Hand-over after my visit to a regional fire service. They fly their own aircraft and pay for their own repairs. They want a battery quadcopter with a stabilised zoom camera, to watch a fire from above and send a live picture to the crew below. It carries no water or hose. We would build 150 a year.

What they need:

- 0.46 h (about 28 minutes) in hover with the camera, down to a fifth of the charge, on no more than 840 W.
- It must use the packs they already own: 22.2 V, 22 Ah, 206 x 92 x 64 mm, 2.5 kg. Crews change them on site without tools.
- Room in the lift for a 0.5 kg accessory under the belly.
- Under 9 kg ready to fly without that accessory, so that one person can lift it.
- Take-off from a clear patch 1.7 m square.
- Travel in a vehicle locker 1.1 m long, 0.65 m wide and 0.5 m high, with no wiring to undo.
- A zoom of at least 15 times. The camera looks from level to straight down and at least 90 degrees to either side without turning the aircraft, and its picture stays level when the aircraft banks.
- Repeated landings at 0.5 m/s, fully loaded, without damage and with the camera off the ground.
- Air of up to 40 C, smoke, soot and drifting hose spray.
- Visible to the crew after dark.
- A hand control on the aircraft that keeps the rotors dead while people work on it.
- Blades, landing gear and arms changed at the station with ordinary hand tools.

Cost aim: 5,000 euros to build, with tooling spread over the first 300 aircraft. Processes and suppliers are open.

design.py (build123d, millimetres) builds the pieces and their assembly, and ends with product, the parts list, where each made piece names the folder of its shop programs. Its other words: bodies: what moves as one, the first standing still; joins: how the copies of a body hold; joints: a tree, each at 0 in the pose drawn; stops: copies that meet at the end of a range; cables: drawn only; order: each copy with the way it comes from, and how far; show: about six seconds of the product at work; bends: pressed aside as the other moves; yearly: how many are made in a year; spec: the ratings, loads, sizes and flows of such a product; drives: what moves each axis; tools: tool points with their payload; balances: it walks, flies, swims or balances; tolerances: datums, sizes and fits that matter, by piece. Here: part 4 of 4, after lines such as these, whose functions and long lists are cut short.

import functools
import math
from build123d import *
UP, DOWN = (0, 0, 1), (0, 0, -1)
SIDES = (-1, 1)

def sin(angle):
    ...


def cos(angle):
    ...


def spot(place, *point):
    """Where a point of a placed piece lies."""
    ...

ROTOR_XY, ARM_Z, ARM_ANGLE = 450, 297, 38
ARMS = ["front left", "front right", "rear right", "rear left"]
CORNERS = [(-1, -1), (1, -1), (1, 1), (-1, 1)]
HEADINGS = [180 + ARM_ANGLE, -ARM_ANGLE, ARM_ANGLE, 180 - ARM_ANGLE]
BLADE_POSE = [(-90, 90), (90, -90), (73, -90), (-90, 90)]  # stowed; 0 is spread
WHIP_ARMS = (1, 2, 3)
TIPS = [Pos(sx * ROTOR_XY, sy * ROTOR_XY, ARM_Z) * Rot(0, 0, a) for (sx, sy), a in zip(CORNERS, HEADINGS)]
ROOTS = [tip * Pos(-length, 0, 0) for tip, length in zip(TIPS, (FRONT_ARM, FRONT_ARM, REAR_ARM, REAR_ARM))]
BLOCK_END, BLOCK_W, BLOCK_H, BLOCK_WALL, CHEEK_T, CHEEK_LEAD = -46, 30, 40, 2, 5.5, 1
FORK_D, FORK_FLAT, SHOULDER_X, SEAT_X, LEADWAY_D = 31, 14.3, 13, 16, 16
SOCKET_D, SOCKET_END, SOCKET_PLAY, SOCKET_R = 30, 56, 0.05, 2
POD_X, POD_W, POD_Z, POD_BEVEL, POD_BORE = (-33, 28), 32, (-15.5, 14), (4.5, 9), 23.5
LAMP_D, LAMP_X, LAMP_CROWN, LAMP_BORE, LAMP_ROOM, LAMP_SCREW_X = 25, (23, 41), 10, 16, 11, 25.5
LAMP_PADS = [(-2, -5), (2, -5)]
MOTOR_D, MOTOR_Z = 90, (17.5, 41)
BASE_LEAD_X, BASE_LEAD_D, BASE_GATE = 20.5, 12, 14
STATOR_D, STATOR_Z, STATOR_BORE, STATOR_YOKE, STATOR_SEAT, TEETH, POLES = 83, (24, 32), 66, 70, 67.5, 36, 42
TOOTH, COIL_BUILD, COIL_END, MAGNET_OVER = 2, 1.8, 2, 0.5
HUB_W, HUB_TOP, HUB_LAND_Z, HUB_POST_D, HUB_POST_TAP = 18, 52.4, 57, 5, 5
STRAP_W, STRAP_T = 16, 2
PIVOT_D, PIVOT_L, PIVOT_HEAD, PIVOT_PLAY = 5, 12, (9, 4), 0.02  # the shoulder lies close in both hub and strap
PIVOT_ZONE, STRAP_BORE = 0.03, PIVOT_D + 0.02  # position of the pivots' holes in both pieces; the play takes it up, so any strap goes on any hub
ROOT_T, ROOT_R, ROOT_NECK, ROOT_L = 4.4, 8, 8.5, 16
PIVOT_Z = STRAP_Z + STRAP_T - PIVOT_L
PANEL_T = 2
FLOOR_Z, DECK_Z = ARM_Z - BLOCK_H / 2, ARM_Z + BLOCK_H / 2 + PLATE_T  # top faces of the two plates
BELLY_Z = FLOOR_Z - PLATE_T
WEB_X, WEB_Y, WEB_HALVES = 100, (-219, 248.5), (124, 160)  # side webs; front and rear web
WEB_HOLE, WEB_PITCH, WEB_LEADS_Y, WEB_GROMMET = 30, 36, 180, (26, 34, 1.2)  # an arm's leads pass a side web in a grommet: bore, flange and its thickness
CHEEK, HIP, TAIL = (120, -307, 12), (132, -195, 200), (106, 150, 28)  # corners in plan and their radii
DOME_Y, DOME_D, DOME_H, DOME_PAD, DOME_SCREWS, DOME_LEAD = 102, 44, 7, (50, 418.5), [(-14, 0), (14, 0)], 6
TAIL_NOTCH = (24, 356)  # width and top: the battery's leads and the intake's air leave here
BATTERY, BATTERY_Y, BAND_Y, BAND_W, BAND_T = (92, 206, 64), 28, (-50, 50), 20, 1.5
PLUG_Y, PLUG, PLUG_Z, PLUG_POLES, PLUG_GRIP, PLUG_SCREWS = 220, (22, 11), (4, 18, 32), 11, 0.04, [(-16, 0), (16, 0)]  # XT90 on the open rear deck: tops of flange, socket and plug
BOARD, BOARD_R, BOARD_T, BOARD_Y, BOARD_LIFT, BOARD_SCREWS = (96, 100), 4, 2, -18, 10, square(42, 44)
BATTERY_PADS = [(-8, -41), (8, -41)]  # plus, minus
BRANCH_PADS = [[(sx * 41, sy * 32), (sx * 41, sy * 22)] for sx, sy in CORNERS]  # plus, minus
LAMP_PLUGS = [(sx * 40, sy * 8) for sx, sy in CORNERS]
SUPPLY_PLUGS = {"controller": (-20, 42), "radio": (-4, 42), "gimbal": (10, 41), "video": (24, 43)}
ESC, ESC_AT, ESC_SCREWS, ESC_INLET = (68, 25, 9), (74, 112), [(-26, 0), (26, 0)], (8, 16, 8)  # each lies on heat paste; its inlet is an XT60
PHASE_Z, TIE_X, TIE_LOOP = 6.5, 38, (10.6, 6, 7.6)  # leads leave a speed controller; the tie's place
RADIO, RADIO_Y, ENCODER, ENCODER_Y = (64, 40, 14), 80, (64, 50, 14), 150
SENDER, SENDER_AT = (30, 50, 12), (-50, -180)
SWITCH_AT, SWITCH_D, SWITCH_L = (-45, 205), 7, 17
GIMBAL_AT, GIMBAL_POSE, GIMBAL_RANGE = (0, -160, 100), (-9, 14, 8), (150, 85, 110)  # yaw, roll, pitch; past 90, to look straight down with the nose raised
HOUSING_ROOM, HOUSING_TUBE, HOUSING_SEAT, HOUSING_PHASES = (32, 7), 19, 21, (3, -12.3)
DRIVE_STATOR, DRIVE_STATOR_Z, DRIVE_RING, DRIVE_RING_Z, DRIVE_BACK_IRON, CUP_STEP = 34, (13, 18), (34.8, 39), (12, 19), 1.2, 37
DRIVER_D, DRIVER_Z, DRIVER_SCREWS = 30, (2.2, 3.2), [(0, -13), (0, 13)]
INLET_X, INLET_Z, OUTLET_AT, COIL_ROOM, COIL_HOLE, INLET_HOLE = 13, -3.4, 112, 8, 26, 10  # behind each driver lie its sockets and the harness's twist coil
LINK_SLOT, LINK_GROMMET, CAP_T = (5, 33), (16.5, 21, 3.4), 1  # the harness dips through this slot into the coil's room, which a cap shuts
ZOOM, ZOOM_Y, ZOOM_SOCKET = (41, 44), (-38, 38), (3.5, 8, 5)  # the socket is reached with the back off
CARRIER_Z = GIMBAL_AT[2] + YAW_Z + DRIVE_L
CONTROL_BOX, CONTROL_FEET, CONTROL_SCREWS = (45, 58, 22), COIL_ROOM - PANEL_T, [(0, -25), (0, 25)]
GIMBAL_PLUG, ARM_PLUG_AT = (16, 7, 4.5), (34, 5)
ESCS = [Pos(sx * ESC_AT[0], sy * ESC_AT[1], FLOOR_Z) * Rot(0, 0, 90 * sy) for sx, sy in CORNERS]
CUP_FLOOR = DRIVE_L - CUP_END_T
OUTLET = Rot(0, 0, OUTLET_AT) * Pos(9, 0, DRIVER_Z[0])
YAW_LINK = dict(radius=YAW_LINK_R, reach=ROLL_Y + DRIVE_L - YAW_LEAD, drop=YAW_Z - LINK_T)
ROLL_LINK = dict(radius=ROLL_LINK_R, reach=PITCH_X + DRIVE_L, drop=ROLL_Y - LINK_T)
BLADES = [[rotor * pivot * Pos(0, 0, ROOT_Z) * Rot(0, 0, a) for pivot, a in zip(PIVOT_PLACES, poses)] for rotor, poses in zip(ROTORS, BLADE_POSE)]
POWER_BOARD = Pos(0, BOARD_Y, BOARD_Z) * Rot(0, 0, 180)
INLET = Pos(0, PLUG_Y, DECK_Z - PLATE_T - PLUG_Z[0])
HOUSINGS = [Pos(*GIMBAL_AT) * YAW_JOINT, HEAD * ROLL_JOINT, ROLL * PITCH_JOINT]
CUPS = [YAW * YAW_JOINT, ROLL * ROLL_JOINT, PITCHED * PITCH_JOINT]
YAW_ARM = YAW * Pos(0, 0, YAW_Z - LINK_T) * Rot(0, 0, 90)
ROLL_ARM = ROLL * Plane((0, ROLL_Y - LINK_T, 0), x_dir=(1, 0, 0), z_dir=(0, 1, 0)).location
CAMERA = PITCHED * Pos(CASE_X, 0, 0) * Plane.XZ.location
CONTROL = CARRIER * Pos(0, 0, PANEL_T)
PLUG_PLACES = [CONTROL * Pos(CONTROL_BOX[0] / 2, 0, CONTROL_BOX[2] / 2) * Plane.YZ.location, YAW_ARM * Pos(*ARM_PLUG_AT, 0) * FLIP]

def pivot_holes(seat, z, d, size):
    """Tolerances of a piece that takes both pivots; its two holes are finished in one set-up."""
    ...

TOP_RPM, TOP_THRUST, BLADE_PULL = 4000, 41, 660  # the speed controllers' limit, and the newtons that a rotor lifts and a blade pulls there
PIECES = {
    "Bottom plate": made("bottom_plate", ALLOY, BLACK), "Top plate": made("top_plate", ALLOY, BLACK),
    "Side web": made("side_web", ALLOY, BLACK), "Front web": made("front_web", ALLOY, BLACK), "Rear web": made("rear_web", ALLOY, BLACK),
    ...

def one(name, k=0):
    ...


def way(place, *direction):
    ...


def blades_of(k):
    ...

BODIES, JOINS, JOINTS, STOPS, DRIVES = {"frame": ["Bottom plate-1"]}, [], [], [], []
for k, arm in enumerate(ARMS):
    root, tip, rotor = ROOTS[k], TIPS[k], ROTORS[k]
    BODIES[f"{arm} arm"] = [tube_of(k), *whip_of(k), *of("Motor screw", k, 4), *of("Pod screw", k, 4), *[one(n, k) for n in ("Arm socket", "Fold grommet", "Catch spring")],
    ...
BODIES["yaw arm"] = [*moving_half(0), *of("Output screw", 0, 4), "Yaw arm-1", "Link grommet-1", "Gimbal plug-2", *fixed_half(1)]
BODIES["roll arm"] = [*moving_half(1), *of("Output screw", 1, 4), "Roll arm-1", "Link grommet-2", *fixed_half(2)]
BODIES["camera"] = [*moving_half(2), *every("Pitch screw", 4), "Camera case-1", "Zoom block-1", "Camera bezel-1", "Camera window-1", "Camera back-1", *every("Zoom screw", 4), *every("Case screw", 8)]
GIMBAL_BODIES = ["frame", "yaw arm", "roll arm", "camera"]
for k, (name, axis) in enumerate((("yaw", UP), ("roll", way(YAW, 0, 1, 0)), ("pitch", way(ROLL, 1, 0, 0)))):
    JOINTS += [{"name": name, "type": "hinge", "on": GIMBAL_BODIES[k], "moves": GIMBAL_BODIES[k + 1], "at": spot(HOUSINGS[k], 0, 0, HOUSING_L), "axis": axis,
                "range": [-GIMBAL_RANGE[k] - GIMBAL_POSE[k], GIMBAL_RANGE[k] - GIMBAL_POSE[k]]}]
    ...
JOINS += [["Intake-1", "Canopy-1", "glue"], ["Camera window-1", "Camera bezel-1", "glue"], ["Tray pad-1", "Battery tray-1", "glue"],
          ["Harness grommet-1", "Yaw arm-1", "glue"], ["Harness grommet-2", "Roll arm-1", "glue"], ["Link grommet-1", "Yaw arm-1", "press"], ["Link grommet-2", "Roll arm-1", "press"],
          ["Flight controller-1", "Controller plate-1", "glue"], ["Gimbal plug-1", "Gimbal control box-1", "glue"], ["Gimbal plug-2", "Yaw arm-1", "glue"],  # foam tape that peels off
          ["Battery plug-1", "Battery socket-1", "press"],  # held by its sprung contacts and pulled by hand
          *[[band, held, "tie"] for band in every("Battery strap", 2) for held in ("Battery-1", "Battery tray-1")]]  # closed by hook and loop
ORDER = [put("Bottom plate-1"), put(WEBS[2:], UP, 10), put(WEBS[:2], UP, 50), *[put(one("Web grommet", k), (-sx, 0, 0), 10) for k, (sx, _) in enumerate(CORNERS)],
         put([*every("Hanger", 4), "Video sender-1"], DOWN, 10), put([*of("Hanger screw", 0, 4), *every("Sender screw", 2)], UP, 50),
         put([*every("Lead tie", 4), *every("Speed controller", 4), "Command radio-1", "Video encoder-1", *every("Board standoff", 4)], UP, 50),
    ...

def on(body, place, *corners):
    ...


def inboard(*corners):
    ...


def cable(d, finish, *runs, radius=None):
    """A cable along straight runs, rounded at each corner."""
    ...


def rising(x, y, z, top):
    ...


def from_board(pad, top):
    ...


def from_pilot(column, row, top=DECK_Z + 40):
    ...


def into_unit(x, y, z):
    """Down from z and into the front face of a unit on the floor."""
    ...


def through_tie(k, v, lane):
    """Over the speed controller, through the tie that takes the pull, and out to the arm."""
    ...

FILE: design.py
def through_fold(k, v, z, lane):
    """From the tie through the web's grommet and between the hinge's two pins, where folding hardly changes its length. The lead lies v to the left and z up at the tie."""
    (sx, sy), (across, up) = CORNERS[k], lane
    at_web = Pos(sx * WEB_X, sy * WEB_LEADS_Y, ARM_Z) * Rot(0, 0, HEADINGS[k])
    return [*on("frame", ESCS[k], (TIE_X, v, z), (TIE_X + 9, v, z)), *on("frame", at_web, (0, 0.7 * (v + across), 0.7 * up)), *on("frame", ROOTS[k], (BLOCK_END + 8, across, up), (-16, across - 6 * sx, up)),
            *on(f"{ARMS[k]} arm", ROOTS[k], (SHOULDER_X - 2, across, up), (SOCKET_END, across, up))]


def twist_coil(k, radius, start, z, v):
    """Two loose turns behind a joint, which wind up and open as it turns; then through its shaft."""
    turns = [(radius * cos(start + 60 * n), radius * sin(start + 60 * n), z[0] + (z[1] - z[0]) * n / 9) for n in range(10)]
    inward = (0.86 * radius * sin(start), -0.86 * radius * cos(start), z[1])
    return [*on(GIMBAL_BODIES[k], HOUSINGS[k], *turns, inward, (0, v, 1.5)), *on(GIMBAL_BODIES[k + 1], CUPS[k], (0, v, CUP_FLOOR))]


def into_joint(k, v, z):
    """Round the bend of the arm that carries a joint, and through its slot and grommet."""
    place, link = ((YAW_ARM, YAW_LINK), (ROLL_ARM, ROLL_LINK))[k - 1]
    r = link["radius"]
    bend = [(link["reach"] - r + (r - 2) * sin(a), v, (r - 2) * cos(a) - r) for a in (22.5, 67.5)]
    return [*on(GIMBAL_BODIES[k], place, *bend), *on(GIMBAL_BODIES[k], HOUSINGS[k], (LINK_SLOT[1] + 1, 0, z + 7.5), (LINK_GROMMET[1] + 3, 0, z))]


def out_of_box(y, z):
    """From the control box's side to the back of the yaw joint."""
    return [*on("frame", CONTROL, (CONTROL_BOX[0] / 2, y, CONTROL_BOX[2] / 2), (34, y, CONTROL_BOX[2] / 2)), *on("frame", HOUSINGS[0], (34, 0, z))]


def into_zoom(side):
    x, z = (ZOOM[0] + ZOOM_SOCKET[0]) / 2, ZOOM_SOCKET[2] / 2 - ZOOM_Y[1]
    return on("camera", CAMERA, (x, 0.7 * side, 0), (x, 0.7 * side, -12), (x, 14 * side, z), (x, side * ZOOM_SOCKET[1] / 2, z))


def driver_inlet(k):
    return on(GIMBAL_BODIES[k], HOUSINGS[k], (INLET_X + 1.5, 0, INLET_Z))


def driver_outlet(k):
    return [*on(GIMBAL_BODIES[k], HOUSINGS[k] * OUTLET, (0, 1.5, -1.3)), *twist_coil(k, 10.5, OUTLET_AT + 35, (DRIVER_Z[0] - 1.3, 2 - COIL_ROOM), 0.7)]


def video_coil(k):
    return twist_coil(k, 12.3, 0, (VIDEO_Z, 1 - COIL_ROOM), -0.7)


POLES_OF = list(zip(SIDES, ("red rubber", "black rubber")))
MAIN_D, BRANCH_D, PHASE_D, SIGNAL_D, FINE_D, HARNESS_D = 6.5, 3.5, 3.2, 1.6, 1.2, 2.5
HIGH, MIDDLE, LOW = DECK_Z - 7, DECK_Z - 14, DECK_Z - 21  # three layers between the plates
RADIO_FACE, ENCODER_FACE, CONTROL_TOP = RADIO_Y - RADIO[1] / 2, ENCODER_Y - ENCODER[1] / 2, CARRIER_Z + PANEL_T + CONTROL_BOX[2]
LINK_LANE, VIDEO_Z = -3, -5.05
SERVICE_LOOP = [(x, y, DECK_Z + 50 + 1.5 * n) for n, (x, y) in enumerate(2 * [(30, -120), (30, -90), (-30, -90), (-30, -120)])]  # the canopy is lifted off and laid aside on its lead
CABLES = []
for (side, colour), pad in zip(POLES_OF, BATTERY_PADS):
    x, tail, over, under = -side * PLUG_POLES / 2, TAIL_NOTCH[1] - 6, spot(INLET, 0, 0, PLUG_Z[2] + 22)[2], FLOOR_Z + RADIO[2] + 4
    lug = (SWITCH_AT[0] + 2 * side, SWITCH_AT[1] - 0.3, DECK_Z - SWITCH_L)
    CABLES += [cable(MAIN_D, colour, inboard((x, BATTERY_Y + BATTERY[1] / 2, tail), (x, TAIL[1] + 5, tail), (x, PLUG_Y - 40, over), (x, PLUG_Y, over)), on("frame", INLET, (x, 0, PLUG_Z[2]))),
               cable(MAIN_D, colour, on("frame", INLET, (x, 0, 0), (x, 0, -22), (x, -26, -22)), inboard((x, PLUG_Y - 42, under), (x, RADIO_FACE - 5, under)), on("frame", POWER_BOARD, (*pad, BOARD_T + MAIN_D / 2))),
               cable(FINE_D, colour, from_pilot(-1 + side / 8, -1), inboard((-60 + side, -176, DECK_Z + 40), (-60 + side, -176, HIGH), (-72 + side, 150, HIGH), (lug[0], lug[1] - 20, lug[2]), lug)),
               cable(SIGNAL_D, colour, from_board((SUPPLY_PLUGS["gimbal"][0] + 2 * side, SUPPLY_PLUGS["gimbal"][1]), HIGH - 3),
                     inboard((21 - side, -146, HIGH - 3), (21 - side, -146, BELLY_Z - 10)),
                     on("frame", PLUG_PLACES[0], (30, 30, 2.2 - side), (30, side, 2.2), (GIMBAL_PLUG[0] / 2, side, 2.2)))]
for k, (sx, sy) in enumerate(CORNERS):
    arm, esc, tip, inlet = f"{ARMS[k]} arm", ESCS[k], TIPS[k], ESC[0] / 2 + ESC_INLET[0]
    for (side, colour), pad, lamp_pad in zip(POLES_OF, BRANCH_PADS[k - 2], LAMP_PADS):  # the board lies turned round
        v, plug = -4 * side * sx * sy, (LAMP_PLUGS[k - 2][0], LAMP_PLUGS[k - 2][1] + side)
        CABLES += [cable(BRANCH_D, colour, from_board(pad, MIDDLE + 1), on("frame", esc, (-inlet - 36 - 3 * side, v, MIDDLE + 1 - FLOOR_Z), (-inlet - 10, v, ESC[2] / 2), (-inlet, v, ESC[2] / 2))),
                   cable(FINE_D, colour, from_board(plug, MIDDLE), inboard((sx * 64, BOARD_Y - plug[1] + sy * 16, MIDDLE + side)), through_tie(k, side - 3, (-3, 0.7 * side)),
                         on(arm, tip, (-170, -7, side - 3), (-60, *lamp_pad), (LAMP_X[0], *lamp_pad)))]
    for n in (-1, 0, 1):
        v = n * (PHASE_D + 0.2)
        CABLES += [cable(PHASE_D, "black rubber", on("frame", esc, (ESC[0] / 2, v, PHASE_Z)), through_fold(k, v, PHASE_Z, (0, v)),
                         on(arm, tip, (-170, 0.7 * v, 2 + 0.7 * v), (-60, v, 4.2), (BASE_LEAD_X, v, 4.2), (BASE_LEAD_X, v, STATOR_Z[0] - COIL_END - 0.5)))]
    landing = spot(esc, -14, -8 * sx * sy, ESC[2])
    CABLES += [cable(SIGNAL_D, "white plastic", from_pilot(2 * sx, sy),
                     inboard(*([(*landing[:2], DECK_Z + 40)] if sy < 0 else [(sx * 60, -100, DECK_Z + 40), (sx * 60, -100, HIGH), (*landing[:2], HIGH)]), landing))]
    if k in WHIP_ARMS:
        port = (sx * RADIO[0] / 2, RADIO_Y + sy * 10, FLOOR_Z + 7)
        CABLES += [cable(FINE_D, "grey plastic", inboard(port, (sx * 48, *port[1:]), (sx * 56, RADIO_Y + sy * 20, LOW + 3)), through_tie(k, 3, (3, 0)),
                         on(arm, tip, (-170, 7, -3), (-60, 0, -8), (0, 0, -8), (0, 0, POD_Z[0] - 0.5)))]
CABLES += [cable(SIGNAL_D, "copper", on(body, place, (HOUSING_PHASES[1], 0, DRIVER_Z[1] + 1), (HOUSING_PHASES[1], 0, DRIVE_STATOR_Z[0] - 2))) for body, place in zip(GIMBAL_BODIES, HOUSINGS)]
CABLES += [
    cable(HARNESS_D, "black rubber", from_pilot(1, 1, DECK_Z + 44), inboard((36, -100, DECK_Z + 44), (36, -100, HIGH)), from_board(SUPPLY_PLUGS["controller"], HIGH)[::-1]),
    cable(HARNESS_D, "black rubber", from_pilot(-1, 1, DECK_Z + 44), inboard((-36, -100, DECK_Z + 44), (-36, -100, HIGH)), into_unit(-16, RADIO_FACE, HIGH)),
    cable(HARNESS_D, "red rubber", from_board(SUPPLY_PLUGS["radio"], MIDDLE), into_unit(16, RADIO_FACE, MIDDLE)),
    cable(HARNESS_D, "red rubber", from_board(SUPPLY_PLUGS["video"], MIDDLE), into_unit(-24, ENCODER_FACE, MIDDLE)),
    cable(HARNESS_D, "black rubber", from_pilot(0, 1, DECK_Z + 50), inboard(*SERVICE_LOOP, (0, -120, 390), (14, -90, 403), (14, 0, 403), (0, DOME_Y, 403), (0, DOME_Y, DOME_PAD[1]))),
    cable(HARNESS_D, "black rubber", from_pilot(1, -1), inboard((60, -180, DECK_Z + 40), (60, -180, LOW)), rising(10, -180, CONTROL_TOP, LOW)[::-1]),
    cable(HARNESS_D, "black rubber", rising(10, -150, CONTROL_TOP, LOW), inboard((58, -90, LOW), (58, 90, LOW)), into_unit(20, ENCODER_FACE, LOW + 6)),
    cable(HARNESS_D, "black rubber", into_unit(-16, ENCODER_FACE, LOW + 4)[::-1], inboard((-56, 96, LOW + 4), (-56, -90, LOW + 4), (-20, SENDER_AT[1], LOW + 4)),
          inboard((-20, SENDER_AT[1], BELLY_Z - 6), (SENDER_AT[0] + SENDER[0] / 2, SENDER_AT[1], BELLY_Z - 6))),
    # the gimbal's supply and bus, from driver to driver
    cable(SIGNAL_D, "red rubber", out_of_box(-16, INLET_Z), driver_inlet(0)),
    cable(SIGNAL_D, "red rubber", driver_outlet(0), on("yaw arm", YAW_ARM, (0, 0, LINK_LANE), (13, 0.7, LINK_LANE)), on("yaw arm", PLUG_PLACES[1], (-14, 0, 2.2), (-GIMBAL_PLUG[0] / 2, 0, 2.2))),
    cable(SIGNAL_D, "red rubber", on("yaw arm", PLUG_PLACES[1], (GIMBAL_PLUG[0] / 2, 0, 2.2)), into_joint(1, ARM_PLUG_AT[1], INLET_Z), driver_inlet(1)),
    cable(SIGNAL_D, "red rubber", driver_outlet(1), on("roll arm", ROLL_ARM, (0, 0, LINK_LANE)), into_joint(2, 0.7, INLET_Z), driver_inlet(2)),
    cable(SIGNAL_D, "red rubber", driver_outlet(2), into_zoom(1)),
    # the video, on one unbroken line
    cable(FINE_D, "black rubber", out_of_box(-20, VIDEO_Z), video_coil(0), on("yaw arm", YAW_ARM, (0, 0, LINK_LANE)), into_joint(1, -1.5, VIDEO_Z), video_coil(1),
          on("roll arm", ROLL_ARM, (0, 0, LINK_LANE)), into_joint(2, -0.7, VIDEO_Z), video_coil(2), into_zoom(-1))]

SPREAD = {f"{arm} blade {n + 1}": -pose for arm, poses in zip(ARMS, BLADE_POSE) for n, pose in enumerate(poses)}


def flying(turns, yaw, roll, pitch):
    return {**{f"{arm} rotor": 360 * turns for arm in ARMS}, **{name: to - pose for name, to, pose in zip(("yaw", "roll", "pitch"), (yaw, roll, pitch), GIMBAL_POSE)}}


SHOW = [{"move": SPREAD, "seconds": 1.2}, {"move": flying(1, 0, 0, 0), "seconds": 1}, {"light": True, "seconds": 0.2},
        {"move": flying(4, 80, -20, 35), "seconds": 1.4, "steady": True}, {"move": flying(8, -80, 20, 70), "seconds": 1.8, "steady": True},
        {"move": flying(10, 0, 0, 20), "seconds": 1, "steady": True}]

product = {
    "name": "Fire-observation quadcopter", "yearly": 150, "pieces": PIECES, "bodies": BODIES, "joins": JOINS, "joints": JOINTS, "stops": STOPS, "drives": DRIVES,
    "bends": [[one("Catch spring", k), one("Lock sleeve", k)] for k in range(4)],
    "tools": [{"on": "Bottom plate-1", "at": [0, 0, BELLY_Z], "payload_kg": 0.5}, {"on": "Camera case-1", "at": spot(CAMERA, 0, 0, 0), "payload_kg": 0}],
    "balances": True, "order": ORDER, "show": SHOW,
    "tolerances": {"Hub": pivot_holes(MOTOR_Z[1], (HUB_TOP + PIVOT_Z) / 2, PIVOT_D, "H9"), "Hub strap": pivot_holes(0, STRAP_T / 2, STRAP_BORE, "H7")},
    # Rails
    #   22.2 V, 38 A in hover, 113 A peak: battery with its fuse, XT90 plug and socket, 8 AWG pair, shunt and planes of the varnished power board.
    #   The plug stands in the open on the rear deck, outside the rotors' discs; it goes in last, and pulling it isolates everything.
    #   5 V A and 5 V B, 1 A each: two fused converters on the power board; A feeds the flight controller and satellite dome, B the command radio and the controller's second input.
    #   12 V, 5 A: a third one. Gimbal 0.75 A at rest and 3.75 A with all its motors at their peak, on a 10 A header; video encoder and sender 0.7 A;
    #   four lamps of 30 mA behind a 0.5 A fuse of their own, each on a red and black pair through its arm: 4.6 A at most.
    #   No lead fits another rail's header: controller JST PH 6-way, radio PH 3-way, gimbal VH 2-way, video XH 2-way, lamps PH 2-way.
    # Motors
    #   Rotors, 28 A from the board and 32 A in the phases at the speed limit: a 40 A speed controller on a 14 AWG pair with an XT60 plug, three 14 AWG phases with bullet plugs
    #   through fold and tube, a white signal pair from the flight controller. Each controller loses 5 W in hover into the bottom plate, whose underside is in the open air.
    #   They have no brake or encoder; the controllers sense the windings.
    #   Yaw, roll and pitch, 1 A peak: the varnished driver board in each housing, with a three-core lead to its windings; it reads the encoder ring. A red four-core harness,
    #   12 V, ground and a CAN pair, is plugged from the control box to each driver in turn through the hollow shafts. A cable of several cores is drawn as one, and most plugs are left off
    # Sensors and links
    #   Zoom block and its inertial sensor: supply and commands at the end of that harness. Its video goes as HD-SDI on a black micro-coaxial line of its own
    #   to the control box, as HDMI to the encoder, and on to the sender.
    #   Shunt amplifier and pack voltage: the controller's six-core supply cable. Satellite dome and compass: their own cable over the battery.
    #   Command radio: serial cable to the flight controller, and a coaxial lead to each of three whips. Gimbal commands: serial cable to the control box.
    # Stop
    #   The safety switch lies in the 5 V feed of the four opto-coupled motor signals, on a pair from the flight controller's rail: pressed, it stops the rotors whatever the controller does.
    #   In flight the transmitter's guarded switch drops the signals.
    "cables": CABLES,
    "spec": {"grams": 7000,
             "volts": 22.2, "watts": 840, "run_hours": 0.46,  # in hover at 2,800 rpm, down to a fifth of the charge
             "loads": [*[{"on": one("Motor base", k), "newtons": TOP_THRUST, "way": UP} for k in range(4)],
                       {"on": blades_of(0)[0], "newtons": BLADE_PULL, "way": way(BLADES[0][0], 1, 0, 0), "at": spot(BLADES[0][0], 2 * ROOT_L, 0, 0)},
                       {"on": "Battery tray-1", "newtons": 140}]},  # the battery in a landing at 0.5 m/s
}
